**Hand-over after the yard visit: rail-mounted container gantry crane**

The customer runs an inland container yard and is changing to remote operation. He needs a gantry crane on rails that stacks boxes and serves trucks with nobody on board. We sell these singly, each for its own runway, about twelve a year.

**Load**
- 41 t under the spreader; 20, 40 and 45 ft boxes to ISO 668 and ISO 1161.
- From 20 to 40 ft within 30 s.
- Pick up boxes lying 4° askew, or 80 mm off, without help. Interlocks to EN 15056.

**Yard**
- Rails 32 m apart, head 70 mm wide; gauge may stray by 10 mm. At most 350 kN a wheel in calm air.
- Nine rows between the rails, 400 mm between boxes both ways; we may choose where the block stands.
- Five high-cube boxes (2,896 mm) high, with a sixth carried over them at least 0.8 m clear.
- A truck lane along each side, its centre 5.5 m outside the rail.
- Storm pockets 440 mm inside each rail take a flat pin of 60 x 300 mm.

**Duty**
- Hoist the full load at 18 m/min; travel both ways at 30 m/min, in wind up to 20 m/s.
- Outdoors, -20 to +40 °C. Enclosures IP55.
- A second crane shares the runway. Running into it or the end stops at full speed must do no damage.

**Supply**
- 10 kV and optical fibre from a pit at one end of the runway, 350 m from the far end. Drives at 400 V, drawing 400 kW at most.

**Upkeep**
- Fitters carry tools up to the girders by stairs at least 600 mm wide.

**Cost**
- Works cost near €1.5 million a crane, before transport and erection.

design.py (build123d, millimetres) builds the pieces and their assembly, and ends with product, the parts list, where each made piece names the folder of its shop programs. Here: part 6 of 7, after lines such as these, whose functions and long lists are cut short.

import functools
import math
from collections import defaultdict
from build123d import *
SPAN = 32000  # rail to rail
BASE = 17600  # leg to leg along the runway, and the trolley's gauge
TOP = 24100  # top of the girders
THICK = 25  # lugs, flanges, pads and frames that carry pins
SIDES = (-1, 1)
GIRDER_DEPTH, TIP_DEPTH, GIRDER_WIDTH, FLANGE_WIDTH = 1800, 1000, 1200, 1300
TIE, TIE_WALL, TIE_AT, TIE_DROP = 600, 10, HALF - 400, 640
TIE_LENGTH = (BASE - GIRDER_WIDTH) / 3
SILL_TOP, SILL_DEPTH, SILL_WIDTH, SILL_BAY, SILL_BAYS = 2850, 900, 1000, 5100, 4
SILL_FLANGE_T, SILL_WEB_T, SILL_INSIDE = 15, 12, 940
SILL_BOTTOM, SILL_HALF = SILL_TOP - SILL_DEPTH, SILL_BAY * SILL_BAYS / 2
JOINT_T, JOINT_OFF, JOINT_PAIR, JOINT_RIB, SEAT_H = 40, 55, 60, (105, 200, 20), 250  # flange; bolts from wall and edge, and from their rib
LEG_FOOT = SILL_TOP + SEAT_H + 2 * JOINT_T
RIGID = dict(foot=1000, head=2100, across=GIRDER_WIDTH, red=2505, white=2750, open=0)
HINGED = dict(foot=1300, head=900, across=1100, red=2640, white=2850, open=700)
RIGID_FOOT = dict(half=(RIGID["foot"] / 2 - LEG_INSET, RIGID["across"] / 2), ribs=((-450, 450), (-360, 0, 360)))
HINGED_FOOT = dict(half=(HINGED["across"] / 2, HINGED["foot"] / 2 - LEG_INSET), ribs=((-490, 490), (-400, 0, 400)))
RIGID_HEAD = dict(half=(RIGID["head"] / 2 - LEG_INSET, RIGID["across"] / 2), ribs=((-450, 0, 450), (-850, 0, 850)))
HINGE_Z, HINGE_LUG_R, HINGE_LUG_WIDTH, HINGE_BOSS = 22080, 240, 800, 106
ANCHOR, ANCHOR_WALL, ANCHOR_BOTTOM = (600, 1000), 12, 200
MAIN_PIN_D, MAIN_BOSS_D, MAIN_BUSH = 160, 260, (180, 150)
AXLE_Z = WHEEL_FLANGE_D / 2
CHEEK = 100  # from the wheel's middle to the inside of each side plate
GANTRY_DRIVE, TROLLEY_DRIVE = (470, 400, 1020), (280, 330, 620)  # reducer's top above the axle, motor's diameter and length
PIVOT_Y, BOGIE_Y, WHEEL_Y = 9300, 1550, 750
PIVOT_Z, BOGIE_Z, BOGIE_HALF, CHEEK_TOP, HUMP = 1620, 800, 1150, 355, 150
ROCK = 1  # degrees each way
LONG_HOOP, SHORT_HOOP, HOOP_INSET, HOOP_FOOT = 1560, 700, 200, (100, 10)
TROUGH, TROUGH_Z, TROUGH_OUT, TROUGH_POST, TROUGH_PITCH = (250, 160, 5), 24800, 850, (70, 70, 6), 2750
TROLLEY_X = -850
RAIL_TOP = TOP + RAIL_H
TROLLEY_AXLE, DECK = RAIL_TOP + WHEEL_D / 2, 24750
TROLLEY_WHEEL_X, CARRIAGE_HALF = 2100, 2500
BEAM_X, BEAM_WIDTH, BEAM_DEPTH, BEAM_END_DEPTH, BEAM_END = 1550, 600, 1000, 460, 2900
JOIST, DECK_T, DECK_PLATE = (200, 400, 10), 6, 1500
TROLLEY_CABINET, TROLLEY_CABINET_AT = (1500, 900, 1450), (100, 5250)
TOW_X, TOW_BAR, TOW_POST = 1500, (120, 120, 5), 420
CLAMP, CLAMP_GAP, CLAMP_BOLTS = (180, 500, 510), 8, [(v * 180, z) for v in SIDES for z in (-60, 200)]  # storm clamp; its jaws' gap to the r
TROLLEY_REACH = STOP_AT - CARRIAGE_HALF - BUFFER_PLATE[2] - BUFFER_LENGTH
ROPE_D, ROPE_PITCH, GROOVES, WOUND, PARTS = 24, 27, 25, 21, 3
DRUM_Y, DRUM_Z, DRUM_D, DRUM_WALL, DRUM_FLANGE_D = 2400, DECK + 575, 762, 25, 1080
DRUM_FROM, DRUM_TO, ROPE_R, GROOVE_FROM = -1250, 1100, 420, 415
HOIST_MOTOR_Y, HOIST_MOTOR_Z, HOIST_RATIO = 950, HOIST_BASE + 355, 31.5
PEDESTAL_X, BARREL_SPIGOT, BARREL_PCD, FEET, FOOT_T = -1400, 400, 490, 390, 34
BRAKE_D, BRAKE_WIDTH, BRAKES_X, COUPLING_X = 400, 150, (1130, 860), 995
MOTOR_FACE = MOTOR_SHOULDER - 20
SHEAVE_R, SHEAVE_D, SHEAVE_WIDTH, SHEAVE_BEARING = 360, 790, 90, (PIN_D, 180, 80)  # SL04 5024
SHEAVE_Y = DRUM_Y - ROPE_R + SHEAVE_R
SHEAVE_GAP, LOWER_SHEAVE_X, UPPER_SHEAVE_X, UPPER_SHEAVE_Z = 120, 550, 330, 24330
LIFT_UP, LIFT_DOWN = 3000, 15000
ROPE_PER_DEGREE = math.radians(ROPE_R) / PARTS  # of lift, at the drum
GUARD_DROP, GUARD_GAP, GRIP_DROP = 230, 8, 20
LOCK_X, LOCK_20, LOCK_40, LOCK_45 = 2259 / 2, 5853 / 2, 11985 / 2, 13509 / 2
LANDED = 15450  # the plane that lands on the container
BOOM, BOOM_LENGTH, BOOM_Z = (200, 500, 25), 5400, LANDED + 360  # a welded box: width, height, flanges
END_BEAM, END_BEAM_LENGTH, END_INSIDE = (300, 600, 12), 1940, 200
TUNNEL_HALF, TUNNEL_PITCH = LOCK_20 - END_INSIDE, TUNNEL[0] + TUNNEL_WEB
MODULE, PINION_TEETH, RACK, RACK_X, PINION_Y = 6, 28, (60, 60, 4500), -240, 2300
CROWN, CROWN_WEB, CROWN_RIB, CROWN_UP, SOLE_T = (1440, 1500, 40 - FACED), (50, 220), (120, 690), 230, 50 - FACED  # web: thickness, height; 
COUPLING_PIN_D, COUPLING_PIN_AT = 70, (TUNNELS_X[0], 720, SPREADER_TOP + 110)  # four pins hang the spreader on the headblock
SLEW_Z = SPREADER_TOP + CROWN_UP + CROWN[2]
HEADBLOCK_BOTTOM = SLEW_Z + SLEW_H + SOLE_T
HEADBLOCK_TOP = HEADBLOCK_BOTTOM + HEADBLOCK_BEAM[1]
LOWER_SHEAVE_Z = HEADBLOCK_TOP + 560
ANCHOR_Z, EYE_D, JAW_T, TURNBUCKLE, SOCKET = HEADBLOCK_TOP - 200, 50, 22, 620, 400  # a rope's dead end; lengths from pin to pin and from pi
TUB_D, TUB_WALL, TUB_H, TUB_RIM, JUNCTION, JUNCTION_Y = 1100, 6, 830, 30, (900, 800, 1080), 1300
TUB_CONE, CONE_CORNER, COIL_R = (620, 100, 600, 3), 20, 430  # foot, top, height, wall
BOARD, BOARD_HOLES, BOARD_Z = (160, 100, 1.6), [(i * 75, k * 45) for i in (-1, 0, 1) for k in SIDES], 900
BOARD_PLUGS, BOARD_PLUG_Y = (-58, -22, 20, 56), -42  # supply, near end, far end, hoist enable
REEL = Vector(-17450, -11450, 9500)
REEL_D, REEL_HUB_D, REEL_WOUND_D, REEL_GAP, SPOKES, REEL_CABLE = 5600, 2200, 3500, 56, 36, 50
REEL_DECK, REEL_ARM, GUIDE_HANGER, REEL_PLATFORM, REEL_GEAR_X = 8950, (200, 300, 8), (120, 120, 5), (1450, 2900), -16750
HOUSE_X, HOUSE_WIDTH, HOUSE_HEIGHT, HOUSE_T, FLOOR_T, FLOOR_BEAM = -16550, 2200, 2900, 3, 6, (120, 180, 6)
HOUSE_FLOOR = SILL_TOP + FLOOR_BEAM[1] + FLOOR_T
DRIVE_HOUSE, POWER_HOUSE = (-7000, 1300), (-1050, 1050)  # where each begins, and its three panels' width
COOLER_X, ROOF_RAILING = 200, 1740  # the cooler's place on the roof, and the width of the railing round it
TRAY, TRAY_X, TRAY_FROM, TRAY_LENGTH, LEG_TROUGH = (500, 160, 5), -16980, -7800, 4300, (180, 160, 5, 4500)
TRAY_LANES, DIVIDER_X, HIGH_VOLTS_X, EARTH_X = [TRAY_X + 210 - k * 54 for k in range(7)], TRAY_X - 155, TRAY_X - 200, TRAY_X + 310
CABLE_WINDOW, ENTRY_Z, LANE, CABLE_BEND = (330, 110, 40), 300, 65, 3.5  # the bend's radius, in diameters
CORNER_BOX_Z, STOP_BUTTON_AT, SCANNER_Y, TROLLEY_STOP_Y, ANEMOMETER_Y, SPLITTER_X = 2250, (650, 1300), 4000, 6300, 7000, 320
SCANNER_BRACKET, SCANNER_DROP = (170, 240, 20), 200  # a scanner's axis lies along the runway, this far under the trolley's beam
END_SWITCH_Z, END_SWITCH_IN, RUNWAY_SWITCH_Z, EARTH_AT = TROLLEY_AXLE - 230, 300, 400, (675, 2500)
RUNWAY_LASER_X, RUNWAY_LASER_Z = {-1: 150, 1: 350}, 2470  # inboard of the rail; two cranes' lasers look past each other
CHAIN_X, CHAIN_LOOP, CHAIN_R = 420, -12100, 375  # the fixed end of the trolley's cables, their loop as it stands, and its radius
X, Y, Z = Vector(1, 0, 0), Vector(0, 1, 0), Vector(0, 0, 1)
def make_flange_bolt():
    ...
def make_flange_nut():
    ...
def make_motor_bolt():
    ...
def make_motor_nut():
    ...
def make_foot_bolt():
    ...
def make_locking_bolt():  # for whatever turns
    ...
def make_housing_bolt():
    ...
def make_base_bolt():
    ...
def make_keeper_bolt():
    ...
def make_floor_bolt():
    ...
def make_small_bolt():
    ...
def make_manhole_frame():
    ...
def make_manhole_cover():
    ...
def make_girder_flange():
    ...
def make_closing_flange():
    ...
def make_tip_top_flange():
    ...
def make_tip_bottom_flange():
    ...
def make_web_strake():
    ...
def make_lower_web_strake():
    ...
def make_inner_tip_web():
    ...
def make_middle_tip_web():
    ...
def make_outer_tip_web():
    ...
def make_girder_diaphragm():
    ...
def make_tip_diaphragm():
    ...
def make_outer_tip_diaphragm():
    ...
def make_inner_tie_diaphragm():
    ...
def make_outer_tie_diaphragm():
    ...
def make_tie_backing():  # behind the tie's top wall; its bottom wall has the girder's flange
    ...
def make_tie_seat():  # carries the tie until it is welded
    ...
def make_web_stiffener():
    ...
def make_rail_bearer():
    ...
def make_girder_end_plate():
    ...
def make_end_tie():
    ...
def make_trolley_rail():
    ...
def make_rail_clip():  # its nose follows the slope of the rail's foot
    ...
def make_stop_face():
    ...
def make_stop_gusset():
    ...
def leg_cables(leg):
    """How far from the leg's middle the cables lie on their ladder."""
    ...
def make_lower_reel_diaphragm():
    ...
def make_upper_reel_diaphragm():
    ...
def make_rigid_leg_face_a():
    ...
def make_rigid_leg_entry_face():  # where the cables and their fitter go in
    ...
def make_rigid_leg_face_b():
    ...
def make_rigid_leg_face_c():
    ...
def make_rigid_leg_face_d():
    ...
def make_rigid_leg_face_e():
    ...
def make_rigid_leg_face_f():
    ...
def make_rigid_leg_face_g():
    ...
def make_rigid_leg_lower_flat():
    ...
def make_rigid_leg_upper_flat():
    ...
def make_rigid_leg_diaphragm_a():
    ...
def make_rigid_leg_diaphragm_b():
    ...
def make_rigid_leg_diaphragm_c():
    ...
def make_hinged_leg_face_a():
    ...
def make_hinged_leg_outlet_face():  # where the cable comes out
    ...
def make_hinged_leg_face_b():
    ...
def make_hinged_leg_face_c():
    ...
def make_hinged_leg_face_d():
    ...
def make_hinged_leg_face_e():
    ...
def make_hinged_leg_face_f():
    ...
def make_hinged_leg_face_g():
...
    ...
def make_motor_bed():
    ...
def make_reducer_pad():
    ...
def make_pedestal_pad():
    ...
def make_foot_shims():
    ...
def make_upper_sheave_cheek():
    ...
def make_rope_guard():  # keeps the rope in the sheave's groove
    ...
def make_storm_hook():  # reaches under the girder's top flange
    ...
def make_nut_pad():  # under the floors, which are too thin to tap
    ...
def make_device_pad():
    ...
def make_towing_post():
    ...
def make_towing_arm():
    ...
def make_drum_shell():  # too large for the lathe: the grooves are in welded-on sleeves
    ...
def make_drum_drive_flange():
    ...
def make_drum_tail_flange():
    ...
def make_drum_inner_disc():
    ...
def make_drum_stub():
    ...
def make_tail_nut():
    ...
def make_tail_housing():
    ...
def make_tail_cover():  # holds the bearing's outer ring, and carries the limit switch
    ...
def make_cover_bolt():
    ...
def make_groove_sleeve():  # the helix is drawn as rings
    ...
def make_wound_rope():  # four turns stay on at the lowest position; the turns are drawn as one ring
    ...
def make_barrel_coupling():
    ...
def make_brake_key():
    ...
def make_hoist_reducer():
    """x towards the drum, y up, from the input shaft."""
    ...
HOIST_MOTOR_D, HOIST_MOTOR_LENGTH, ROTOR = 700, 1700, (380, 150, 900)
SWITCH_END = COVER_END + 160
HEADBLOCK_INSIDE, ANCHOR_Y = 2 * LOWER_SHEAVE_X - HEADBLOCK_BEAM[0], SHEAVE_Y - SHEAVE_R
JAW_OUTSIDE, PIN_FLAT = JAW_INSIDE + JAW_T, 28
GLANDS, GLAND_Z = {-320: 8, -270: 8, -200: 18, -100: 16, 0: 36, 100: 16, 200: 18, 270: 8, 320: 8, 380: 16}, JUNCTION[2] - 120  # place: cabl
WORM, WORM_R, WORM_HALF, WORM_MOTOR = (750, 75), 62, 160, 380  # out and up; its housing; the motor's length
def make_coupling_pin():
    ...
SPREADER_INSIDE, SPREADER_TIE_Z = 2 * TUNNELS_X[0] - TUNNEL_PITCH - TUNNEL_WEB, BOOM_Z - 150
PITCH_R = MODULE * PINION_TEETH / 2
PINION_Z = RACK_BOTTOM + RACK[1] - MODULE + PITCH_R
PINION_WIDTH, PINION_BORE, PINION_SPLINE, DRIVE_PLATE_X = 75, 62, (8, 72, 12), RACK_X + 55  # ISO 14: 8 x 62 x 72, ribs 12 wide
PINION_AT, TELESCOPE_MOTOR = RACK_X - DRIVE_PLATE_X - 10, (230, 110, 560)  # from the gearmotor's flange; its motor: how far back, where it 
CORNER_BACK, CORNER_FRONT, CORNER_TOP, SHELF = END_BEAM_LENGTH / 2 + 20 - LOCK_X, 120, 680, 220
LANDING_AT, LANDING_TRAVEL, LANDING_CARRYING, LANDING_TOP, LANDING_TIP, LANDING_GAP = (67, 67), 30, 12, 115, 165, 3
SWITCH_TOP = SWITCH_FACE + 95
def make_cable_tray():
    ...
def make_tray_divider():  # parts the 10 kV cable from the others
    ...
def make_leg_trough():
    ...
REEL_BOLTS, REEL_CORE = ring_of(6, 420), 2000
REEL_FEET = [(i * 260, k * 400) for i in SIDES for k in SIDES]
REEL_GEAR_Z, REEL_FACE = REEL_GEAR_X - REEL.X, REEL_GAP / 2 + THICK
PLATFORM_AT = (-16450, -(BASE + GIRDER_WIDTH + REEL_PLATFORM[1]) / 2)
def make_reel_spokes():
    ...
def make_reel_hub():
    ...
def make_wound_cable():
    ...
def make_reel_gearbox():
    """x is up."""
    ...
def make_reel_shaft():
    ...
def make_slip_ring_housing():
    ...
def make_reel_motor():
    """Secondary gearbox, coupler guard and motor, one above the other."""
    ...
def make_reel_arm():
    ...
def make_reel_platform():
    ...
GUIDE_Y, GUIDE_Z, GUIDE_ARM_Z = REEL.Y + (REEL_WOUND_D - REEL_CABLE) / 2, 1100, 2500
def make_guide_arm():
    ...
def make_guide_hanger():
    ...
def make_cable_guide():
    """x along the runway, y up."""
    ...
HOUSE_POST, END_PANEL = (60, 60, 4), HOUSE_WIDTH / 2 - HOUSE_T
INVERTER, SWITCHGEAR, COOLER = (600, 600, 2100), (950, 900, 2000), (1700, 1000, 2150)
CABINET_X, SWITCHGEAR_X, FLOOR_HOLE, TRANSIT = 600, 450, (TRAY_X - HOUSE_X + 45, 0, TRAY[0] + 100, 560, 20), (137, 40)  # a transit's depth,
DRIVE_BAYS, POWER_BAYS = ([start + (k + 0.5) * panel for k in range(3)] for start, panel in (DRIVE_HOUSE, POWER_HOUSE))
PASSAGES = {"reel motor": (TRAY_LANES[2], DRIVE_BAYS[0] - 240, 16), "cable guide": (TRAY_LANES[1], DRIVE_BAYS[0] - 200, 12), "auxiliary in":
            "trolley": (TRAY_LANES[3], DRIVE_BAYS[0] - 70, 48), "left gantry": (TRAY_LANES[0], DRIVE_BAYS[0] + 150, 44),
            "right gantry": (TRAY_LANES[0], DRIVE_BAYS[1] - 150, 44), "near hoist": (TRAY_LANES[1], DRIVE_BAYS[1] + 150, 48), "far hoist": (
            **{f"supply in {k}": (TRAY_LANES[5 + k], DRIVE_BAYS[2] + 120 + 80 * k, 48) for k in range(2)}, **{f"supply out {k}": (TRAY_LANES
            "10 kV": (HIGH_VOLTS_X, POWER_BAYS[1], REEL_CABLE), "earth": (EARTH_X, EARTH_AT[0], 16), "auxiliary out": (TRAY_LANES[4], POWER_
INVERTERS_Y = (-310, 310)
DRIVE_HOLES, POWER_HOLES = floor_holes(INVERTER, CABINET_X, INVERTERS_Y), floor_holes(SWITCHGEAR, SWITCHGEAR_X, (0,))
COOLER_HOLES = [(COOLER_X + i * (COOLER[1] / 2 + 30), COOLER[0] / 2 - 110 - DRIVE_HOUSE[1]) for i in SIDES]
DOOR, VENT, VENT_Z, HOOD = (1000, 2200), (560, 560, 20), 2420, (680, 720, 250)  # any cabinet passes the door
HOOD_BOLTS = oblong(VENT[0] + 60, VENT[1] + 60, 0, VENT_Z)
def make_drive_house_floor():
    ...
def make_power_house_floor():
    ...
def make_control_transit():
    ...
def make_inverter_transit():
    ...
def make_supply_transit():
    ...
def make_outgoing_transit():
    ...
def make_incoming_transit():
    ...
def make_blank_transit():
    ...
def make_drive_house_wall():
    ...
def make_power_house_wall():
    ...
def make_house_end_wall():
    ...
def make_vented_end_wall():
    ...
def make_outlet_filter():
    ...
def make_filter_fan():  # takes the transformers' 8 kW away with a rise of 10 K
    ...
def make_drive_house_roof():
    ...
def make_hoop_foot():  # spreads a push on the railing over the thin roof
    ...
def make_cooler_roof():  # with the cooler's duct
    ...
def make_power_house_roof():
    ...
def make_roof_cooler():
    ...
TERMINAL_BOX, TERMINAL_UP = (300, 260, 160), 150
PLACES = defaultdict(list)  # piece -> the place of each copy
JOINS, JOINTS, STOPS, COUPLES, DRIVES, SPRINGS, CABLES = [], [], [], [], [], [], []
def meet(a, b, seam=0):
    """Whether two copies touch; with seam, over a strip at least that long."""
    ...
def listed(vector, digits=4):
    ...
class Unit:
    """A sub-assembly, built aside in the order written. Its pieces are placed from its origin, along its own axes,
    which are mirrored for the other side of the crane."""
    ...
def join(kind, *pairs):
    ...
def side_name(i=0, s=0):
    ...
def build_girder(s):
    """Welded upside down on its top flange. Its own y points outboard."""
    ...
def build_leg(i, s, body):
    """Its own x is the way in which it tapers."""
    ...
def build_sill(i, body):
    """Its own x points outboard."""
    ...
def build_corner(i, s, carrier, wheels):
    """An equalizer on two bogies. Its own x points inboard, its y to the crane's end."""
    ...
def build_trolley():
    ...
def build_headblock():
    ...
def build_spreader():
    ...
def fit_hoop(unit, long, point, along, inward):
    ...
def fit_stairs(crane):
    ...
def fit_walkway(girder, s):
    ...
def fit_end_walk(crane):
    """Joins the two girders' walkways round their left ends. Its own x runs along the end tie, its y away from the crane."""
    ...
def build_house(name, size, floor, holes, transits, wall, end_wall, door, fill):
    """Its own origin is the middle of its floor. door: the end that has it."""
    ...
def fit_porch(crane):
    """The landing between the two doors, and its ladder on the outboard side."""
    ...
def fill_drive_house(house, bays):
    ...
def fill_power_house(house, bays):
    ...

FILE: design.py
def fit_houses(crane):
    house = build_house("drive house", DRIVE_HOUSE, make_drive_house_floor, DRIVE_HOLES, (make_control_transit, make_inverter_transit, make_supply_transit),
                        make_drive_house_wall, make_house_end_wall, 1, fill_drive_house)
    house.weld(make_cooler_roof, [(0, 0, HOUSE_HEIGHT + FLOOR_T / 2)], Z)
    for s in SIDES:
        house.nutted(make_drive_house_roof, (0, s * DRIVE_HOUSE[1], HOUSE_HEIGHT + FLOOR_T / 2), COOLER_HOLES, (X, s * Y, Z))
    roof, edge = house.beside((COOLER_X, 0, HOUSE_HEIGHT + FLOOR_T)), ROOF_RAILING / 2
    for k in SIDES:
        end = k * (1.5 * DRIVE_HOUSE[1] - HOOP_FOOT[0] / 2)
        for point, along, inward in (*((Vector(k * edge, y), Y, -k * X) for y in (-950, 950)), (Vector(0, end), X, -k * Y)):
            roof.weld(make_hoop_foot, [point + along * (v * LONG_HOOP / 2) + Z * (HOOP_FOOT[1] / 2) for v in SIDES], Z)
            fit_hoop(roof, True, point + Z * HOOP_FOOT[1], along, inward)
    roof.put(make_roof_cooler, [(0, 0, 0)], Z, y=X, z=Z)
    roof.bolt(make_floor_bolt, [(v, u, 8) for u, v in cabinet_bolts(COOLER)], Z)
    crane.fit(house, Z, 500, welded=True)
    house = build_house("power house", POWER_HOUSE, make_power_house_floor, POWER_HOLES, (make_outgoing_transit, make_incoming_transit, make_blank_transit),
                        make_power_house_wall, make_vented_end_wall, -1, fill_power_house)
    for make, i, s in ((make_filter_fan, 1, -1), (make_outlet_filter, 1, 1), (make_outlet_filter, -1, 1)):
        panel = house.beside((i * END_PANEL / 2, s * 1.5 * POWER_HOUSE[1], 0), (X, s * Y, Z))
        panel.put(make, [(0, 0, 0)], Y, y=Z, z=Y)
        panel.sink_bolts(make_small_bolt, [(x, -HOUSE_T, z) for x, z in HOOD_BOLTS], lambda at: -POWER_HOUSE[1] / 2 * Y, lambda at: (HOUSE_HEIGHT + 100 - at.Z) * Z)
    house.weld(make_power_house_roof, [(0, k * POWER_HOUSE[1], HOUSE_HEIGHT + FLOOR_T / 2) for k in (-1, 0, 1)], Z)
    crane.fit(house, Z, 500, welded=True)
    fit_porch(crane)
    tray, lengths = crane.inner("tray", (0, TRAY_FROM, SILL_TOP - TRAY[1])), (0, TRAY_LENGTH)
    trays = tray.weld(make_cable_tray, [(TRAY_X, y, 0) for y in lengths], Z, y=Z, z=Y)
    for y, other in zip(lengths, reversed(trays)):
        tray.weld(make_tray_divider, [(DIVIDER_X, y, TRAY[2] + TRAY[1] / 2 - 10)], Z, but=[other], y=Z, z=Y)
    crane.fit(tray, -Z, 200, welded=True)


def fit_reel(crane):
    face = -(BASE + GIRDER_WIDTH) / 2
    crane.weld(make_reel_arm, [(x, face, REEL_DECK - THICK - REEL_ARM[1] / 2) for x in (-16500, -15850)], -Y, y=Z, z=-Y)
    crane.weld(make_reel_platform, [(*PLATFORM_AT, REEL_DECK - THICK / 2)], Z)
    crane.weld(make_leg_trough, [(-SPAN / 2, face + GIRDER_WIDTH, REEL_DECK - 650)], Y, y=Y, z=-Z)
    crane.weld(make_guide_arm, [(-SPAN / 2 - SILL_FACE, GUIDE_Y, GUIDE_ARM_Z)], -X, y=Z, z=-X)
    crane.weld(make_guide_hanger, [(REEL.X + 170, GUIDE_Y, GUIDE_ARM_Z - REEL_ARM[1] / 2)], -Z, 100, x=X, z=-Z)
    crane.weld(make_cable_guide, [(REEL.X, GUIDE_Y, GUIDE_Z)], -X, x=Y, y=Z)
    reel, upright = crane.beside(REEL), dict(x=Z, z=X)
    _, shaft, _, motor = reel.unit_of(Z, 300, (make_reel_gearbox, (0, 0, 0), upright), (make_reel_shaft, (0, 0, 0), dict(upright, body="reel")),
                                      (make_slip_ring_housing, (REEL_GEAR_Z + 330, 0, 0), upright), (make_reel_motor, (REEL_GEAR_Z + 50, 0, 360), dict(x=Y, z=Z)))
    crane.bolt(make_housing_bolt, [(REEL_GEAR_X + x, REEL.Y + y, REEL_DECK + THICK) for x, y in REEL_FEET], Z)
    turning = reel.beside(body="reel")
    spool, *_ = turning.unit_of(-X, 200, (make_reel_hub, (0, 0, 0), upright), *((make_reel_spokes, (0, 0, 0), dict(x=Z, z=u * X)) for u in SIDES))
    turning.bolt(make_locking_bolt, [(REEL_GAP / 2, v, u) for u, v in REEL_BOLTS], -X)
    cable = turning.place(make_wound_cable, (0, 0, 0), z=X)
    crane.steps.append({"put": [cable], "in_place": "wound"})
    join("linked", (cable, spool))
    reel.joint("reel", "hinge", "reel", (0, 0, 0), X)
    DRIVES.append({"joint": "reel", "by": [motor, shaft], "rated": 1650, "peak": 1650, "speed": 40, "brake": True})


def build_crane():
    crane, wheels = Unit("crane"), []
    for i, body in ((-1, "frame"), (1, "hinged side")):
        side = crane.beside(body=body)
        corners = [build_corner(i, s, body, wheels) for s in SIDES]
        for corner in corners:
            crane.fit(corner, Z, 500)
        sill = build_sill(i, body)
        crane.fit(sill, Z, 600)
        for s, corner in zip(SIDES, corners):
            side.pin(make_equalizer_pin, (i * SPAN / 2, s * PIVOT_Y, PIVOT_Z), i * X, MAIN_FORK, d=MAIN_PIN_D)
            STOPS.extend({"joint": corner.body, "at": v * ROCK, "between": [corner.cheek, sill.stops[s, v]]} for v in SIDES)
            leg = build_leg(i, s, body)
            crane.fit(leg, Z, 500)
            side.bolt_through(RIGID_FOOT if i < 0 else HINGED_FOOT, (i * SPAN / 2, s * BASE / 2, LEG_FOOT))
    girders = {}
    for s in SIDES:
        girders[s] = build_girder(s)
        fit_walkway(girders[s], s)
        crane.fit(girders[s], Z, 1000)
        crane.bolt_through(RIGID_HEAD, (-SPAN / 2, s * BASE / 2, STUB_FOOT), 2 * JOINT_RIB[1])
        for v in SIDES:
            crane.pin(make_hinge_pin, (SPAN / 2, s * BASE / 2 + v * HEAD_PLATE_Y, HINGE_Z), v * Y, fork(HINGE_BOSS))
    crane.joint("leg hinge", "hinge", "hinged side", (SPAN / 2, 0, HINGE_Z), Y, range=[-SWAY, SWAY], holds_by="load")
    STOPS.extend({"joint": "leg hinge", "at": -v * SWAY, "between": [leg.tops[v], girders[1].soles[-1]]} for v in SIDES)
    for i in SIDES:
        tie = Unit(side_name(i) + " end tie")
        tie.weld(make_end_tie, [(i * TIE_AT, (k - 1.5) * TIE_LENGTH, TOP - TIE_DROP) for k in range(3)], Y, x=X, z=Y)
        crane.fit(tie, i * X, 1000, welded=True)
    fit_end_walk(crane)
    fit_stairs(crane)
    fit_houses(crane)
    fit_reel(crane)

    trolley = build_trolley()
    crane.fit(trolley, Z, 1500)
    for i in SIDES:
        for s in SIDES:
            hook = trolley.beside((i * (BEAM_X + BEAM_WIDTH / 2 + 10), s * (BASE - FLANGE_WIDTH) / 2, TOP), (X, s * Y, Z))
            copy = hook.place(make_storm_hook, (0, 0, 0), x=Y, y=Z)
            crane.step([copy], i * X, 60)
            join("weld", *((copy, other) for other in trolley.steel if meet(copy, other, 15)))
    reach = [-TROLLEY_REACH - TROLLEY_X, TROLLEY_REACH - TROLLEY_X]
    crane.joint("trolley", "slide", "trolley", (TROLLEY_X, 0, RAIL_TOP), X, range=reach, lifts_off=True)  # it rests on its rails; the storm hooks catch after 10
    STOPS.extend({"joint": "trolley", "at": at, "between": [trolley.buffers[i, s], girders[s].stops[i > 0]]} for i, at in zip(SIDES, reach) for s in SIDES)
    for name, s, wheel in trolley.wheels:  # the trolley's own weight presses each wheel on its rail, with some 90 kN
        COUPLES.append({"follows": name, "drive": "trolley", "between": [wheel, girders[s].rails[1 + ("right" in name)]], "friction": True})

    load = Unit("load gear", "headblock", (TROLLEY_X, 0, 0))
    load.fit(build_spreader(), Z, 500)
    load.fit(build_headblock(), Z, 500)
    for i in SIDES:
        for s in SIDES:
            load.beside(axes=(i * X, s * Y, Z)).pin(make_coupling_pin, COUPLING_PIN_AT, Y, fork(CROWN_WEB[0]), body="spreader", d=COUPLING_PIN_D)
    crane.fit(load, -Z, 3000)
    crane.joint("hoist", "cord", "headblock", (TROLLEY_X, 0, DECK - GRIP_DROP), -Z, on="trolley", range=[-LIFT_UP, LIFT_DOWN])
    COUPLES.append({"follows": "hoist", "drive": "near drum", "ratio": ROPE_PER_DEGREE, "drum": trolley.drums[0]})
    reeve()
    wire_houses(crane)
    wire_gantry(crane)
    wire_trolley(trolley)
    wire_spreader(load)
    return crane, wheels


# Fixed cables are cleated to the steel every half metre, and end in the glands of the bought housings; cleats and those glands are left out

to = dict  # a move of a cable: the coordinates that change
DRIVE_FRONT, POWER_FRONT = HOUSE_X + CABINET_X - INVERTER[1] / 2, HOUSE_X + SWITCHGEAR_X - SWITCHGEAR[1] / 2
PLINTH_Z, TRAY_Z = HOUSE_FLOOR + 70, SILL_TOP - TRAY[1] + TRAY[2] + 25
BOX_OUT, BOX_Z, BOX_END = SILL_FACE + 110, CORNER_BOX_Z + TERMINAL_UP, PIVOT_Y - TERMINAL_BOX[0] / 2


def reeve():
    """Each rope runs from its drum round a lower and an upper sheave to its socket on the headblock."""
    inner, outer = SHEAVE_Y - SHEAVE_R, SHEAVE_Y + SHEAVE_R
    path = [("trolley", GROOVE_FROM + (GROOVES - WOUND + 0.5) * ROPE_PITCH, inner, DRUM_Z, -Z), ("headblock", LOWER_SHEAVE_X, inner, LOWER_SHEAVE_Z, -Z),
            ("headblock", LOWER_SHEAVE_X, SHEAVE_Y, LOWER_SHEAVE_Z - SHEAVE_R, Y), ("headblock", LOWER_SHEAVE_X, outer, LOWER_SHEAVE_Z, Z),
            ("trolley", UPPER_SHEAVE_X, outer, UPPER_SHEAVE_Z, Z), ("trolley", UPPER_SHEAVE_X, SHEAVE_Y, UPPER_SHEAVE_Z + SHEAVE_R, -Y),
            ("trolley", UPPER_SHEAVE_X, inner, UPPER_SHEAVE_Z, -Z), ("headblock", UPPER_SHEAVE_X, inner, ANCHOR_Z + TURNBUCKLE + SOCKET, -Z)]
    for i in SIDES:
        for s in SIDES:
            through = [[body, [TROLLEY_X + i * x, s * y, z], listed((0, s * way.Y, way.Z))] for body, x, y, z, way in path]
            CABLES.append({"d": ROPE_D, "finish": "blackened steel", "through": through})


def into_house(passage, front):
    """Along the tray and up through the floor, into a cabinet's plinth."""
    x, y, _ = PASSAGES[passage]
    return to(x=x, y=y, z=TRAY_Z), to(z=PLINTH_Z), to(x=front)


def from_house(passage, front):
    """A cable's diameter, its start in a cabinet's plinth, and its way down into the tray."""
    x, y, d = PASSAGES[passage]
    return d, (front, y, PLINTH_Z), to(x=x), to(z=TRAY_Z)


def wire_houses(crane):
    transformer, switchgear, auxiliary = POWER_BAYS
    low, foot = GUIDE_Z - 770, GUIDE_Y + 640
    CABLES.append({"d": REEL_CABLE, "finish": "black rubber", "through": [["frame", [REEL.X, y, z], listed(way)] for y, z, way in (
        (GUIDE_Y, REEL.Z, -Z), (GUIDE_Y + 20, GUIDE_Z - 150, -Z), (foot, low, Y), (foot + 1500, REEL_CABLE / 2, Y), (foot + 2500, REEL_CABLE / 2, Y))]})
    round_leg, trough = -SPAN / 2 - 820, 35 - (BASE - GIRDER_WIDTH) / 2
    crane.lay(REEL_CABLE, (REEL_GEAR_X + 970, REEL.Y, REEL.Z), to(x=REEL_GEAR_X + 1200), to(z=REEL_DECK - 420), to(x=round_leg), to(y=trough), to(x=-SPAN / 2 - 45),
              to(z=LEG_FOOT + 330), to(x=HIGH_VOLTS_X), to(z=TRAY_Z), *into_house("10 kV", POWER_FRONT))
    crane.lay(16, (REEL_GEAR_X + 50, REEL.Y + 294, REEL.Z + 1230), to(y=REEL.Y + 550), to(z=REEL_DECK + 10), to(x=round_leg, y=-(BASE + GIRDER_WIDTH) / 2), to(z=REEL_DECK - 340),
              to(y=trough), to(x=-SPAN / 2 + 30), to(z=LEG_FOOT + 250), to(x=TRAY_LANES[2]), to(z=TRAY_Z), *into_house("reel motor", DRIVE_FRONT))
    crane.lay(12, (REEL.X + 110, GUIDE_Y + 120, GUIDE_Z - 100), to(x=REEL.X + 170), to(z=TRAY_Z), to(x=TRAY_LANES[1]), *into_house("cable guide", DRIVE_FRONT))
    for s, bay in zip(SIDES, (transformer, auxiliary)):
        crane.lay(36, (POWER_FRONT, switchgear + s * 300, PLINTH_Z), to(x=POWER_FRONT - 140), to(y=bay - s * 300), to(x=POWER_FRONT))
    for k in range(2):
        crane.lay(*from_house(f"supply out {k}", POWER_FRONT), *into_house(f"supply in {k}", DRIVE_FRONT))
    x, y, d = PASSAGES["auxiliary out"]
    crane.lay(d, (POWER_FRONT, auxiliary, PLINTH_Z), to(x=x), to(y=y), to(z=TRAY_Z), *into_house("auxiliary in", DRIVE_FRONT))
    crane.lay(10, (HOUSE_X + END_PANEL / 2, auxiliary, HOUSE_FLOOR + SWITCHGEAR[2]), to(z=HOUSE_FLOOR + VENT_Z), to(y=POWER_HOUSE[0]))
    cabinets, top = [bay + y for bay in DRIVE_BAYS for y in INVERTERS_Y], HOUSE_FLOOR + INVERTER[2]
    for a, b in zip(cabinets, cabinets[1:]):
        for pole in SIDES:
            crane.lay(30, (HOUSE_X + CABINET_X + pole * 60, a + 100, top), to(z=top + 150), to(y=b - 100), to(z=top))
    crane.lay(16, (POWER_FRONT, EARTH_AT[0], PLINTH_Z), to(x=EARTH_X), to(z=EARTH_AT[1]), to(x=-SPAN / 2 - SILL_FACE - 60), finish="green plastic")
    crane.lay(20, (HOUSE_X + COOLER_X + 200, cabinets[0], top), to(z=top + 400), to(y=DRIVE_BAYS[1]), to(z=HOUSE_FLOOR + HOUSE_HEIGHT + FLOOR_T))


def up_the_leg(k):
    """The k-th of four cables from the tray over to the sill's web before the stair begins, along it, up inside the far rigid leg and out onto the girder's web."""
    leg, tray_end, outlet = -SPAN / 2, TRAY_FROM + 2 * TRAY_LENGTH, STUB_FOOT + STUB_HEIGHT / 2
    return (to(y=tray_end + 150), to(x=leg - SILL_WIDTH / 2 - 35, y=tray_end + 750, z=TRAY_Z - k * LANE), to(y=7500 + k * LANE), to(z=LEG_FOOT + ENTRY_Z),
            to(x=leg + (1.5 - k) * LANE), to(y=BASE / 2 + leg_cables(RIGID)), to(z=outlet + (1.5 - k) * LANE), to(x=leg - 1300 - k * LANE), to(y=(BASE + FLANGE_WIDTH) / 2 + 35), to(z=TOP - 700 + k * LANE))


def wire_gantry(crane):
    left, right = -SPAN / 2, SPAN / 2
    crane.lay(*from_house("left gantry", DRIVE_FRONT), to(y=TRAY_FROM - 190), to(z=SILL_BOTTOM - 40), to(x=left + BOX_OUT), to(z=BOX_Z + 70), to(y=-BOX_END))
    ladder_x, flange_x = leg_cables(HINGED), HINGED_FOOT["half"][0] + 2 * JOINT_OFF
    crane.lay(*from_house("right gantry", DRIVE_FRONT), *up_the_leg(0), to(x=right), to(z=HINGE_Z - HINGE_UP + HEAD_CABLE_UP), "hinged side", to(y=BASE / 2 + ladder_x), to(x=right + ladder_x, y=BASE / 2),
              to(z=LEG_FOOT + ENTRY_Z), to(x=right - flange_x - 70), to(z=SILL_TOP - 100), to(x=right - BOX_OUT, y=BASE / 2 + 100, z=BOX_Z + 70), to(y=BOX_END))
    for i, body in ((-1, "frame"), (1, "hinged side")):
        side = crane.beside((i * SPAN / 2, 0, 0), (-i * X, Y, Z), body)
        side.lay(32, (SILL_FACE + 50, -BOX_END, BOX_Z - 60), to(y=BOX_END))
        if i < 0:
            side.lay(10, (ANCHOR[0] / 2 + 50, -30, RUNWAY_SWITCH_Z), to(y=-150), to(z=SILL_BOTTOM - 120), to(x=SILL_FACE + 60), to(z=BOX_Z - 110), to(y=-BOX_END))
        for s in SIDES:
            corner, name, run = side.beside((0, s * PIVOT_Y, 0), (X, s * Y, Z)), side_name(i, s), AXLE_Z + GANTRY_DRIVE[0] + 300
            if i < 0:
                corner.lay(10, (SILL_FACE + 60, TERMINAL_BOX[0] / 2, RUNWAY_LASER_Z), to(y=SILL_HALF + SILL_WEB_T + 70 - PIVOT_Y), to(x=RUNWAY_LASER_X[s] + 30))
            corner.lay(10, (SILL_FACE + 60, TERMINAL_BOX[0] / 2, BOX_Z), to(y=STOP_BUTTON_AT[0] + 320), to(z=SILL_BOTTOM - 60), name + " equalizer",
                       to(x=-300), to(z=STOP_BUTTON_AT[1] + 100), to(x=-EQUALIZER_INSIDE / 2 - THICK - 60, z=STOP_BUTTON_AT[1]), to(y=STOP_BUTTON_AT[0] + 30))
            for v, where in ((-1, "inner"), (1, "outer")):
                for k in SIDES:
                    corner.lay(22, (BOX_OUT, v * (80 - 30 * k), BOX_Z - TERMINAL_BOX[1] / 2), name + " equalizer", to(z=run), to(x=200 - 15 * k), to(y=v * (BOGIE_Y + 80 * k)),
                               f"{name} {where} bogie", to(x=GEAR_MIDDLE), to(y=v * (BOGIE_Y + k * (WHEEL_Y - 0.7 * GANTRY_DRIVE[1]))))


def wire_trolley(trolley):
    """The three cables to the trolley glide in an energy chain 230 wide, whose links are left out"""
    (wide, deep, _), (cabinet_x, cabinet_y), plinth = TROLLEY_CABINET, TROLLEY_CABINET_AT, DECK + 80
    for k, passage in enumerate(("near hoist", "far hoist", "trolley"), 1):
        lane, bed = BASE / 2 + TROUGH_OUT + (2 - k) * 55, TROUGH_Z + TROUGH[2] + 25
        Unit("chain").lay(*from_house(passage, DRIVE_FRONT), *up_the_leg(k), to(x=CHAIN_X - 1500), to(x=CHAIN_X + (3 - k) * LANE, y=lane), to(z=bed),
                          to(x=CHAIN_LOOP, r=CHAIN_R), to(z=bed + 2 * CHAIN_R + 10, r=CHAIN_R), to(x=CHAIN_LOOP + 800, r=CHAIN_R),
                          to(x=CHAIN_LOOP + 3600, z=bed + 50, r=CHAIN_R), "trolley", to(x=TROLLEY_X - 1000), to(x=TROLLEY_X + TOW_X - 700, z=TOW_Z), to(x=TROLLEY_X + TOW_X - 35 - 55 * k),
                          to(y=BASE / 2 - 350), to(z=DECK + 30), to(y=cabinet_y + k * LANE), to(x=TROLLEY_X + cabinet_x + wide / 2))

    side, back, motor_end = -BEAM_X - BEAM_WIDTH / 2 - 75, cabinet_y + deep / 2, MOTOR_FACE - HOIST_MOTOR_LENGTH
    brake_y, box = HOIST_MOTOR_Y + 650, (TROLLEY_WHEEL_X - 0.7 * TROLLEY_DRIVE[1], BASE / 2 + GEAR_MIDDLE, TROLLEY_AXLE + TROLLEY_DRIVE[0] + 200)

    def hoist_leads(s):
        """Limit switch, brakes, encoder and motor: diameter, the place where it comes up, and its way from there."""
        return [(12, s * DRUM_Y, to(z=DRUM_Z), to(x=PEDESTAL_X - SWITCH_END)),
                (16, s * (brake_y + 120), to(z=DECK + 35), to(x=BRAKES_X[1]), to(z=HOIST_MOTOR_Z - 60), to(y=s * brake_y)),
                (12, s * HOIST_MOTOR_Y, to(z=HOIST_MOTOR_Z), to(x=motor_end)),
                (44, s * 300, to(z=plinth), to(x=MOTOR_FACE - 460), to(z=HOIST_MOTOR_Z + 420), to(y=s * (HOIST_MOTOR_Y - 0.2 * HOIST_MOTOR_D)))]

    def to_travel_motor(s):
        return to(x=BEAM_X - 320, y=s * 7400), to(y=s * (BASE / 2 - 240)), to(z=box[2]), to(y=s * box[1]), to(x=box[0])

    def to_clamp(s):
        return to(y=s * (BASE / 2 - 450)), to(z=TROLLEY_AXLE + clamp_z), to(y=s * (BASE / 2 + CHEEK - CLAMP[0]))

    clamp_x, clamp_z = CLAMP_BOLTS[2]
    hanging = (36, 0, to(z=DECK + 150), to(x=0), to(z=DECK - GRIP_DROP - 36), to(z=DECK - 900), "headblock", to(z=HEADBLOCK_TOP + TUB_H + 1500), to(y=COIL_R, z=HEADBLOCK_TOP + TUB_H), to(z=HEADBLOCK_TOP + 500))
    leads = [*hoist_leads(1), hanging, *reversed(hoist_leads(-1)), (22, -5600, to(z=DECK + 30), to(x=BEAM_X - 320), *to_travel_motor(-1)[1:]), (12, -6400, to(z=DECK + 30), to(x=clamp_x), *to_clamp(-1))]
    for k, (d, y, *way) in enumerate(leads):
        through = trolley.lay(d, (cabinet_x - wide / 2, back - deep + 60 + k * 75, plinth), to(x=side), to(z=DECK - 260 - k * 55), to(y=y), *way)
        if y == 0:
            through += coil_in_tub()
    for s in SIDES:
        trolley.lay(16, (BRAKES_X[1], s * brake_y, HOIST_MOTOR_Z + 60), to(y=s * (brake_y + 80)), to(x=BRAKES_X[0]), to(y=s * brake_y))
    trolley.lay(22, (cabinet_x + wide / 2 - 40, back, DECK + 30), to(y=back + 400), *to_travel_motor(1))
    trolley.lay(12, (clamp_x, back, DECK + 30), *to_clamp(1))
    trolley.lay(10, (0, back, DECK + 30), to(y=BASE / 2 - 500), to(z=END_SWITCH_Z), to(y=BASE / 2 - CHEEK - THICK - 200))
    under, neck = DECK - BEAM_DEPTH, SCANNER_Y - 70
    trolley.lay(12, (cabinet_x - wide / 2, back - 50, plinth), to(x=side), to(z=under + 60), to(y=neck), to(z=under - SCANNER_DROP), to(x=-BEAM_X - 30))
    trolley.lay(12, (-BEAM_X, neck, under - SCANNER_DROP + 30), to(z=under - 20), to(y=-neck), to(z=under - SCANNER_DROP + 30))
    for k, (y, r) in enumerate(((TROLLEY_STOP_Y, 30), (ANEMOMETER_Y, 15))):
        trolley.lay(10, (cabinet_x - wide / 2 + 100 + k * LANE, back, DECK + 55), to(y=y), to(x=r - BEAM_X))


def coil_in_tub(turns=6):
    """The slack for the whole lift lies round the cone, plumb under the grip; its end comes up the wall and over the rim to the junction box."""
    floor, gland = HEADBLOCK_TOP + DECK_T + 25, HEADBLOCK_TOP + DECK_T + GLAND_Z
    through = []
    for k in range(1, 4 * turns):
        out = Y.rotate(Axis.Z, 90 * k)
        through.append((Z * (floor + 10 * (4 * turns - k - 1)) + out * COIL_R, Z.cross(out)))
    wall, inside = COIL_R + 70, JUNCTION_Y - JUNCTION[1] / 2 + 100
    through += [((0, wall, floor + 400), Z), ((0, wall, gland - 130), Z), ((0, wall + 130, gland), Y), ((0, inside, gland), Y), ((0, inside + 130, HEADBLOCK_TOP + DECK_T + BOARD_Z - 10), Y - Z)]
    return [["headblock", listed(Vector(point) + X * TROLLEY_X), listed(way.normalized())] for point, way in through]

def wire_spreader(load):
    deck, worm = HEADBLOCK_TOP + DECK_T, (WORM[0], SLEW_Z + WORM[1])
    inside, gland, floor = JUNCTION_Y - JUNCTION[1] / 2 + 100, deck + GLAND_Z, deck + BOARD_Z - 10

    def from_box(d, x, *way, y=720):
        load.lay(d, (x, inside + 80, floor), to(z=gland), to(y=y), *way)

    from_box(16, max(GLANDS), to(x=worm[0] + 150), to(z=worm[1]), to(y=-700), to(x=worm[0]), to(y=-WORM_HALF - WORM_MOTOR))
    over_ties, cell = HEADBLOCK_TOP - 50, ANCHOR_Y - JAW_OUTSIDE - 40
    for x, s in zip((x for x, d in GLANDS.items() if d == 8), (1, -1, -1, 1)):
        from_box(8, x, to(z=over_ties), to(y=s * 1000), to(x=math.copysign(UPPER_SHEAVE_X, x), y=s * (cell - 200), z=ANCHOR_Z), to(y=s * cell))
    for x in BOARD_PLUGS:
        load.lay(4, (x, inside + 200, floor), to(z=deck + BOARD_Z + BOARD[2] + 3.5), to(y=JUNCTION_Y + BOARD_PLUG_Y))
    for s in SIDES:
        name, face, top = side_name(s=s), LOCK_40 - END_INSIDE, BOOM_Z + END_BEAM[1] / 2 + 65
        down = [(to(z=over_ties), to(y=400), to(x=s * x, y=s * 40, z=HEADBLOCK_BOTTOM + 100), "spreader") for x in (30, 80)]
        back, start, length = TELESCOPE_MOTOR
        from_box(16, s * 100, *down[0], to(z=PINION_Z), to(x=s * (DRIVE_PLATE_X + 10 + back), y=s * 400, z=BOOM_Z + 20), to(y=s * 1000), to(y=s * 1300, z=PINION_Z), to(y=s * (PINION_Y - start - length)))
        bed = SPREADER_TIE_Z + 110  # from here it lies in a self-supporting energy chain, whose links are left out
        from_box(18, s * 200, *down[1], to(z=bed), to(x=s * SPLITTER_X, y=s * 600), to(y=s * (TUNNEL_HALF - 80)), to(z=bed + 130), to(y=s * (TUNNEL_HALF - 700)), to(z=bed + 260),
                 name + " end", to(y=s * (face - 60)), to(z=top), to(y=s * (face + END_BEAM[0] / 2 - 30)))
        end = load.beside(axes=(s * X, s * Y, Z), body=name + " end")
        for i in SIDES:
            for d, k, (x, y), z in ((10, 1, (0, 0), SHELF + 300), (6, -1, LANDING_AT, SWITCH_TOP)):
                end.lay(d, (SPLITTER_X + i * 28, face + END_BEAM[0] / 2 + k * 10, top), to(x=SPLITTER_X + i * 150), to(x=i * (LOCK_X + x), y=LOCK_40 + y), to(z=LANDED + z))


def work(lift, reach, skew=0):
    """The drives' positions for a lowering (mm), a twistlock distance from the middle, and a skew."""
    sheave = math.degrees(lift / SHEAVE_R)
    move = {"skew": skew}
    for s in SIDES:
        move |= {f"{side_name(s=s)} drum": lift / ROPE_PER_DEGREE, f"{side_name(s=s)} pinion": math.degrees((reach - LOCK_40) / PITCH_R)}
        move |= {f"{level} {side_name(i, s)} sheave": s * turns * sheave for i in SIDES for level, turns in (("lower", PARTS - 1), ("upper", 1))}
    return move


def corners(joint, position):
    return {f"{side_name(i, s)} {joint}": position for i in SIDES for s in SIDES}


def travel(roll, trolley):
    return {"roll": roll, "reel": math.degrees(roll / (GUIDE_Y - REEL.Y)), "trolley": trolley}


if __name__ == "__main__":
    crane, wheels = build_crane()
    assembly = Compound(children=[
        *[place * make_flange_bolt() for place in PLACES[make_flange_bolt]],  # Flange bolt
        *[place * make_flange_nut() for place in PLACES[make_flange_nut]],  # Flange nut
        *[place * make_motor_bolt() for place in PLACES[make_motor_bolt]],  # Motor bolt
        *[place * make_motor_nut() for place in PLACES[make_motor_nut]],  # Motor nut
        *[place * make_foot_bolt() for place in PLACES[make_foot_bolt]],  # Foot bolt
        *[place * make_locking_bolt() for place in PLACES[make_locking_bolt]],  # Locking bolt
        *[place * make_housing_bolt() for place in PLACES[make_housing_bolt]],  # Housing bolt
        *[place * make_base_bolt() for place in PLACES[make_base_bolt]],  # Base bolt
        *[place * make_keeper_bolt() for place in PLACES[make_keeper_bolt]],  # Keeper bolt
        *[place * make_floor_bolt() for place in PLACES[make_floor_bolt]],  # Floor bolt
        *[place * make_small_bolt() for place in PLACES[make_small_bolt]],  # Small bolt
        *[place * make_manhole_frame() for place in PLACES[make_manhole_frame]],  # Manhole frame
        *[place * make_manhole_cover() for place in PLACES[make_manhole_cover]],  # Manhole cover
        *[place * make_girder_flange() for place in PLACES[make_girder_flange]],  # Girder flange
        *[place * make_closing_flange() for place in PLACES[make_closing_flange]],  # Closing flange
        *[place * make_tip_top_flange() for place in PLACES[make_tip_top_flange]],  # Tip top flange
        *[place * make_tip_bottom_flange() for place in PLACES[make_tip_bottom_flange]],  # Tip bottom flange
        *[place * make_web_strake() for place in PLACES[make_web_strake]],  # Web strake
        *[place * make_lower_web_strake() for place in PLACES[make_lower_web_strake]],  # Lower web strake
        *[place * make_inner_tip_web() for place in PLACES[make_inner_tip_web]],  # Inner tip web
        *[place * make_middle_tip_web() for place in PLACES[make_middle_tip_web]],  # Middle tip web
        *[place * make_outer_tip_web() for place in PLACES[make_outer_tip_web]],  # Outer tip web
        *[place * make_girder_diaphragm() for place in PLACES[make_girder_diaphragm]],  # Girder diaphragm
        *[place * make_tip_diaphragm() for place in PLACES[make_tip_diaphragm]],  # Tip diaphragm
        *[place * make_outer_tip_diaphragm() for place in PLACES[make_outer_tip_diaphragm]],  # Outer tip diaphragm
        *[place * make_inner_tie_diaphragm() for place in PLACES[make_inner_tie_diaphragm]],  # Inner tie diaphragm
        *[place * make_outer_tie_diaphragm() for place in PLACES[make_outer_tie_diaphragm]],  # Outer tie diaphragm
        *[place * make_tie_backing() for place in PLACES[make_tie_backing]],  # Tie backing
        *[place * make_tie_seat() for place in PLACES[make_tie_seat]],  # Tie seat
        *[place * make_web_stiffener() for place in PLACES[make_web_stiffener]],  # Web stiffener
        *[place * make_rail_bearer() for place in PLACES[make_rail_bearer]],  # Rail bearer
        *[place * make_girder_end_plate() for place in PLACES[make_girder_end_plate]],  # Girder end plate
        *[place * make_end_tie() for place in PLACES[make_end_tie]],  # End tie
        *[place * make_trolley_rail() for place in PLACES[make_trolley_rail]],  # Trolley rail
        *[place * make_rail_clip() for place in PLACES[make_rail_clip]],  # Rail clip
        *[place * make_stop_face() for place in PLACES[make_stop_face]],  # Stop face
        *[place * make_stop_gusset() for place in PLACES[make_stop_gusset]],  # Stop gusset
        *[place * make_lower_reel_diaphragm() for place in PLACES[make_lower_reel_diaphragm]],  # Lower reel diaphragm
        *[place * make_upper_reel_diaphragm() for place in PLACES[make_upper_reel_diaphragm]],  # Upper reel diaphragm
        *[place * make_rigid_leg_face_a() for place in PLACES[make_rigid_leg_face_a]],  # Rigid leg face a
        *[place * make_rigid_leg_entry_face() for place in PLACES[make_rigid_leg_entry_face]],  # Rigid leg entry face
        *[place * make_rigid_leg_face_b() for place in PLACES[make_rigid_leg_face_b]],  # Rigid leg face b
        *[place * make_rigid_leg_face_c() for place in PLACES[make_rigid_leg_face_c]],  # Rigid leg face c
        *[place * make_rigid_leg_face_d() for place in PLACES[make_rigid_leg_face_d]],  # Rigid leg face d
        *[place * make_rigid_leg_face_e() for place in PLACES[make_rigid_leg_face_e]],  # Rigid leg face e
        *[place * make_rigid_leg_face_f() for place in PLACES[make_rigid_leg_face_f]],  # Rigid leg face f
        *[place * make_rigid_leg_face_g() for place in PLACES[make_rigid_leg_face_g]],  # Rigid leg face g
        *[place * make_rigid_leg_lower_flat() for place in PLACES[make_rigid_leg_lower_flat]],  # Rigid leg lower flat
        *[place * make_rigid_leg_upper_flat() for place in PLACES[make_rigid_leg_upper_flat]],  # Rigid leg upper flat
        *[place * make_rigid_leg_diaphragm_a() for place in PLACES[make_rigid_leg_diaphragm_a]],  # Rigid leg diaphragm a
        *[place * make_rigid_leg_diaphragm_b() for place in PLACES[make_rigid_leg_diaphragm_b]],  # Rigid leg diaphragm b
        *[place * make_rigid_leg_diaphragm_c() for place in PLACES[make_rigid_leg_diaphragm_c]],  # Rigid leg diaphragm c
        *[place * make_hinged_leg_face_a() for place in PLACES[make_hinged_leg_face_a]],  # Hinged leg face a
        *[place * make_hinged_leg_outlet_face() for place in PLACES[make_hinged_leg_outlet_face]],  # Hinged leg outlet face
        *[place * make_hinged_leg_face_b() for place in PLACES[make_hinged_leg_face_b]],  # Hinged leg face b
        *[place * make_hinged_leg_face_c() for place in PLACES[make_hinged_leg_face_c]],  # Hinged leg face c
        *[place * make_hinged_leg_face_d() for place in PLACES[make_hinged_leg_face_d]],  # Hinged leg face d
        *[place * make_hinged_leg_face_e() for place in PLACES[make_hinged_leg_face_e]],  # Hinged leg face e
        *[place * make_hinged_leg_face_f() for place in PLACES[make_hinged_leg_face_f]],  # Hinged leg face f
        *[place * make_hinged_leg_face_g() for place in PLACES[make_hinged_leg_face_g]],  # Hinged leg face g
        *[place * make_hinged_leg_lower_flat() for place in PLACES[make_hinged_leg_lower_flat]],  # Hinged leg lower flat
        *[place * make_hinged_leg_upper_flat() for place in PLACES[make_hinged_leg_upper_flat]],  # Hinged leg upper flat
        *[place * make_hinged_leg_diaphragm_a() for place in PLACES[make_hinged_leg_diaphragm_a]],  # Hinged leg diaphragm a
        *[place * make_hinged_leg_diaphragm_b() for place in PLACES[make_hinged_leg_diaphragm_b]],  # Hinged leg diaphragm b
        *[place * make_hinged_leg_diaphragm_c() for place in PLACES[make_hinged_leg_diaphragm_c]],  # Hinged leg diaphragm c
        *[place * make_leg_stiffener() for place in PLACES[make_leg_stiffener]],  # Leg stiffener
        *[place * make_leg_ladder() for place in PLACES[make_leg_ladder]],  # Leg ladder
        *[place * make_cable_ladder() for place in PLACES[make_cable_ladder]],  # Cable ladder
        *[place * make_foot_flange() for place in PLACES[make_foot_flange]],  # Foot flange
        *[place * make_hinged_foot_flange() for place in PLACES[make_hinged_foot_flange]],  # Hinged foot flange
        *[place * make_head_flange() for place in PLACES[make_head_flange]],  # Head flange
        *[place * make_joint_rib() for place in PLACES[make_joint_rib]],  # Joint rib
        *[place * make_rigid_foot_rib() for place in PLACES[make_rigid_foot_rib]],  # Rigid foot rib
        *[place * make_rigid_head_rib() for place in PLACES[make_rigid_head_rib]],  # Rigid head rib
        *[place * make_hinged_foot_rib() for place in PLACES[make_hinged_foot_rib]],  # Hinged foot rib
        *[place * make_rigid_seat_rib() for place in PLACES[make_rigid_seat_rib]],  # Rigid seat rib
        *[place * make_hinged_seat_rib() for place in PLACES[make_hinged_seat_rib]],  # Hinged seat rib
        *[place * make_rigid_seat_side() for place in PLACES[make_rigid_seat_side]],  # Rigid seat side
        *[place * make_hinged_seat_side() for place in PLACES[make_hinged_seat_side]],  # Hinged seat side
        *[place * make_rigid_seat_end() for place in PLACES[make_rigid_seat_end]],  # Rigid seat end
        *[place * make_hinged_seat_end() for place in PLACES[make_hinged_seat_end]],  # Hinged seat end
        *[place * make_stub_face() for place in PLACES[make_stub_face]],  # Stub face
        *[place * make_stub_side() for place in PLACES[make_stub_side]],  # Stub side
        *[place * make_stub_outlet_side() for place in PLACES[make_stub_outlet_side]],  # Stub outlet side
        *[place * make_window_grommet() for place in PLACES[make_window_grommet]],  # Window grommet
        *[place * make_hinge_grommet() for place in PLACES[make_hinge_grommet]],  # Hinge grommet
        *[place * make_hinge_plate() for place in PLACES[make_hinge_plate]],  # Hinge plate
        *[place * make_hinge_lug() for place in PLACES[make_hinge_lug]],  # Hinge lug
        *[place * make_hinge_boss() for place in PLACES[make_hinge_boss]],  # Hinge boss
        *[place * make_pin_bush() for place in PLACES[make_pin_bush]],  # Pin bush
        *[place * make_hinge_pin() for place in PLACES[make_hinge_pin]],  # Hinge pin
        *[place * make_keeper_plate() for place in PLACES[make_keeper_plate]],  # Keeper plate
        *[place * make_sill_flange() for place in PLACES[make_sill_flange]],  # Sill flange
        *[place * make_sill_web() for place in PLACES[make_sill_web]],  # Sill web
        *[place * make_sill_diaphragm() for place in PLACES[make_sill_diaphragm]],  # Sill diaphragm
        *[place * make_sill_bulkhead() for place in PLACES[make_sill_bulkhead]],  # Sill bulkhead
        *[place * make_sill_bearer() for place in PLACES[make_sill_bearer]],  # Sill bearer
        *[place * make_sill_side_rib() for place in PLACES[make_sill_side_rib]],  # Sill side rib
        *[place * make_sill_middle_rib() for place in PLACES[make_sill_middle_rib]],  # Sill middle rib
        *[place * make_sill_end_plate() for place in PLACES[make_sill_end_plate]],  # Sill end plate
        *[place * make_sill_lug() for place in PLACES[make_sill_lug]],  # Sill lug
        *[place * make_lug_rib() for place in PLACES[make_lug_rib]],  # Lug rib
        *[place * make_anchor_post() for place in PLACES[make_anchor_post]],  # Anchor post
        *[place * make_anchor_shoe() for place in PLACES[make_anchor_shoe]],  # Anchor shoe
        *[place * make_wheel() for place in PLACES[make_wheel]],  # Wheel
        *[place * make_drive_axle() for place in PLACES[make_drive_axle]],  # Drive axle
        *[place * make_idle_axle() for place in PLACES[make_idle_axle]],  # Idle axle
        *[place * make_wheel_key() for place in PLACES[make_wheel_key]],  # Wheel key
        *[place * make_axle_key() for place in PLACES[make_axle_key]],  # Axle key
        *[place * make_bearing_inner_ring() for place in PLACES[make_bearing_inner_ring]],  # Bearing inner ring
        *[place * make_bearing_outer_ring() for place in PLACES[make_bearing_outer_ring]],  # Bearing outer ring
        *[place * make_axle_shims() for place in PLACES[make_axle_shims]],  # Axle shims
        *[place * make_bearing_cartridge() for place in PLACES[make_bearing_cartridge]],  # Bearing cartridge
        *[place * make_axle_seal() for place in PLACES[make_axle_seal]],  # Axle seal
        *[place * make_sealing_cap() for place in PLACES[make_sealing_cap]],  # Sealing cap
        *[place * make_gantry_reducer() for place in PLACES[make_gantry_reducer]],  # Gantry reducer
        *[place * make_gantry_motor() for place in PLACES[make_gantry_motor]],  # Gantry motor
        *[place * make_gantry_output() for place in PLACES[make_gantry_output]],  # Gantry output
        *[place * make_trolley_reducer() for place in PLACES[make_trolley_reducer]],  # Trolley reducer
        *[place * make_trolley_motor() for place in PLACES[make_trolley_motor]],  # Trolley motor
        *[place * make_trolley_output() for place in PLACES[make_trolley_output]],  # Trolley output
        *[place * make_bogie_cheek() for place in PLACES[make_bogie_cheek]],  # Bogie cheek
        *[place * make_bogie_rib() for place in PLACES[make_bogie_rib]],  # Bogie rib
        *[place * make_bogie_cover() for place in PLACES[make_bogie_cover]],  # Bogie cover
        *[place * make_bogie_end_plate() for place in PLACES[make_bogie_end_plate]],  # Bogie end plate
        *[place * make_rail_sweep() for place in PLACES[make_rail_sweep]],  # Rail sweep
        *[place * make_bogie_boss() for place in PLACES[make_bogie_boss]],  # Bogie boss
        *[place * make_bogie_pin() for place in PLACES[make_bogie_pin]],  # Bogie pin
        *[place * make_jack_bracket() for place in PLACES[make_jack_bracket]],  # Jack bracket
        *[place * make_jack_bracket_cap() for place in PLACES[make_jack_bracket_cap]],  # Jack bracket cap
        *[place * make_buffer() for place in PLACES[make_buffer]],  # Buffer
        *[place * make_gantry_buffer() for place in PLACES[make_gantry_buffer]],  # Gantry buffer
        *[place * make_equalizer_cheek() for place in PLACES[make_equalizer_cheek]],  # Equalizer cheek
        *[place * make_equalizer_arm() for place in PLACES[make_equalizer_arm]],  # Equalizer arm
        *[place * make_equalizer_crown() for place in PLACES[make_equalizer_crown]],  # Equalizer crown
        *[place * make_equalizer_belly() for place in PLACES[make_equalizer_belly]],  # Equalizer belly
        *[place * make_equalizer_cover() for place in PLACES[make_equalizer_cover]],  # Equalizer cover
        *[place * make_equalizer_stop() for place in PLACES[make_equalizer_stop]],  # Equalizer stop
        *[place * make_bogie_stop() for place in PLACES[make_bogie_stop]],  # Bogie stop
        *[place * make_equalizer_boss() for place in PLACES[make_equalizer_boss]],  # Equalizer boss
        *[place * make_main_bush() for place in PLACES[make_main_bush]],  # Main bush
        *[place * make_equalizer_pin() for place in PLACES[make_equalizer_pin]],  # Equalizer pin
        *[place * make_carriage_cheek() for place in PLACES[make_carriage_cheek]],  # Carriage cheek
        *[place * make_carriage_cover() for place in PLACES[make_carriage_cover]],  # Carriage cover
        *[place * make_carriage_rib() for place in PLACES[make_carriage_rib]],  # Carriage rib
        *[place * make_carriage_end_plate() for place in PLACES[make_carriage_end_plate]],  # Carriage end plate
        *[place * make_carriage_sweep() for place in PLACES[make_carriage_sweep]],  # Carriage sweep
        *[place * make_rail_clamp() for place in PLACES[make_rail_clamp]],  # Rail clamp
        *[place * make_roller_bracket() for place in PLACES[make_roller_bracket]],  # Roller bracket
        *[place * make_guide_roller() for place in PLACES[make_guide_roller]],  # Guide roller
        *[place * make_roller_nut() for place in PLACES[make_roller_nut]],  # Roller nut
        *[place * make_beam_flange() for place in PLACES[make_beam_flange]],  # Beam flange
        *[place * make_beam_end_flange() for place in PLACES[make_beam_end_flange]],  # Beam end flange
        *[place * make_beam_sloping_flange() for place in PLACES[make_beam_sloping_flange]],  # Beam sloping flange
        *[place * make_beam_web() for place in PLACES[make_beam_web]],  # Beam web
        *[place * make_beam_end_web() for place in PLACES[make_beam_end_web]],  # Beam end web
        *[place * make_beam_diaphragm() for place in PLACES[make_beam_diaphragm]],  # Beam diaphragm
        *[place * make_joist() for place in PLACES[make_joist]],  # Joist
        *[place * make_deck_plate() for place in PLACES[make_deck_plate]],  # Deck plate
        *[place * make_cabinet_deck_plate() for place in PLACES[make_cabinet_deck_plate]],  # Cabinet deck plate
        *[place * make_middle_deck_plate() for place in PLACES[make_middle_deck_plate]],  # Middle deck plate
        *[place * make_cable_grip() for place in PLACES[make_cable_grip]],  # Cable grip
        *[place * make_cable_grip_nut() for place in PLACES[make_cable_grip_nut]],  # Cable grip nut
        *[place * make_motor_bed() for place in PLACES[make_motor_bed]],  # Motor bed
        *[place * make_reducer_pad() for place in PLACES[make_reducer_pad]],  # Reducer pad
        *[place * make_pedestal_pad() for place in PLACES[make_pedestal_pad]],  # Pedestal pad
        *[place * make_foot_shims() for place in PLACES[make_foot_shims]],  # Foot shims
        *[place * make_upper_sheave_cheek() for place in PLACES[make_upper_sheave_cheek]],  # Upper sheave cheek
        *[place * make_rope_guard() for place in PLACES[make_rope_guard]],  # Rope guard
        *[place * make_storm_hook() for place in PLACES[make_storm_hook]],  # Storm hook
        *[place * make_nut_pad() for place in PLACES[make_nut_pad]],  # Nut pad
        *[place * make_device_pad() for place in PLACES[make_device_pad]],  # Device pad
        *[place * make_towing_post() for place in PLACES[make_towing_post]],  # Towing post
        *[place * make_towing_arm() for place in PLACES[make_towing_arm]],  # Towing arm
        *[place * make_drum_shell() for place in PLACES[make_drum_shell]],  # Drum shell
        *[place * make_drum_drive_flange() for place in PLACES[make_drum_drive_flange]],  # Drum drive flange
        *[place * make_drum_tail_flange() for place in PLACES[make_drum_tail_flange]],  # Drum tail flange
        *[place * make_drum_inner_disc() for place in PLACES[make_drum_inner_disc]],  # Drum inner disc
        *[place * make_drum_stub() for place in PLACES[make_drum_stub]],  # Drum stub
        *[place * make_tail_nut() for place in PLACES[make_tail_nut]],  # Tail nut
        *[place * make_tail_housing() for place in PLACES[make_tail_housing]],  # Tail housing
        *[place * make_tail_cover() for place in PLACES[make_tail_cover]],  # Tail cover
        *[place * make_cover_bolt() for place in PLACES[make_cover_bolt]],  # Cover bolt
        *[place * make_groove_sleeve() for place in PLACES[make_groove_sleeve]],  # Groove sleeve
        *[place * make_wound_rope() for place in PLACES[make_wound_rope]],  # Wound rope
        *[place * make_barrel_coupling() for place in PLACES[make_barrel_coupling]],  # Barrel coupling
        *[place * make_brake_key() for place in PLACES[make_brake_key]],  # Brake key
        *[place * make_hoist_reducer() for place in PLACES[make_hoist_reducer]],  # Hoist reducer
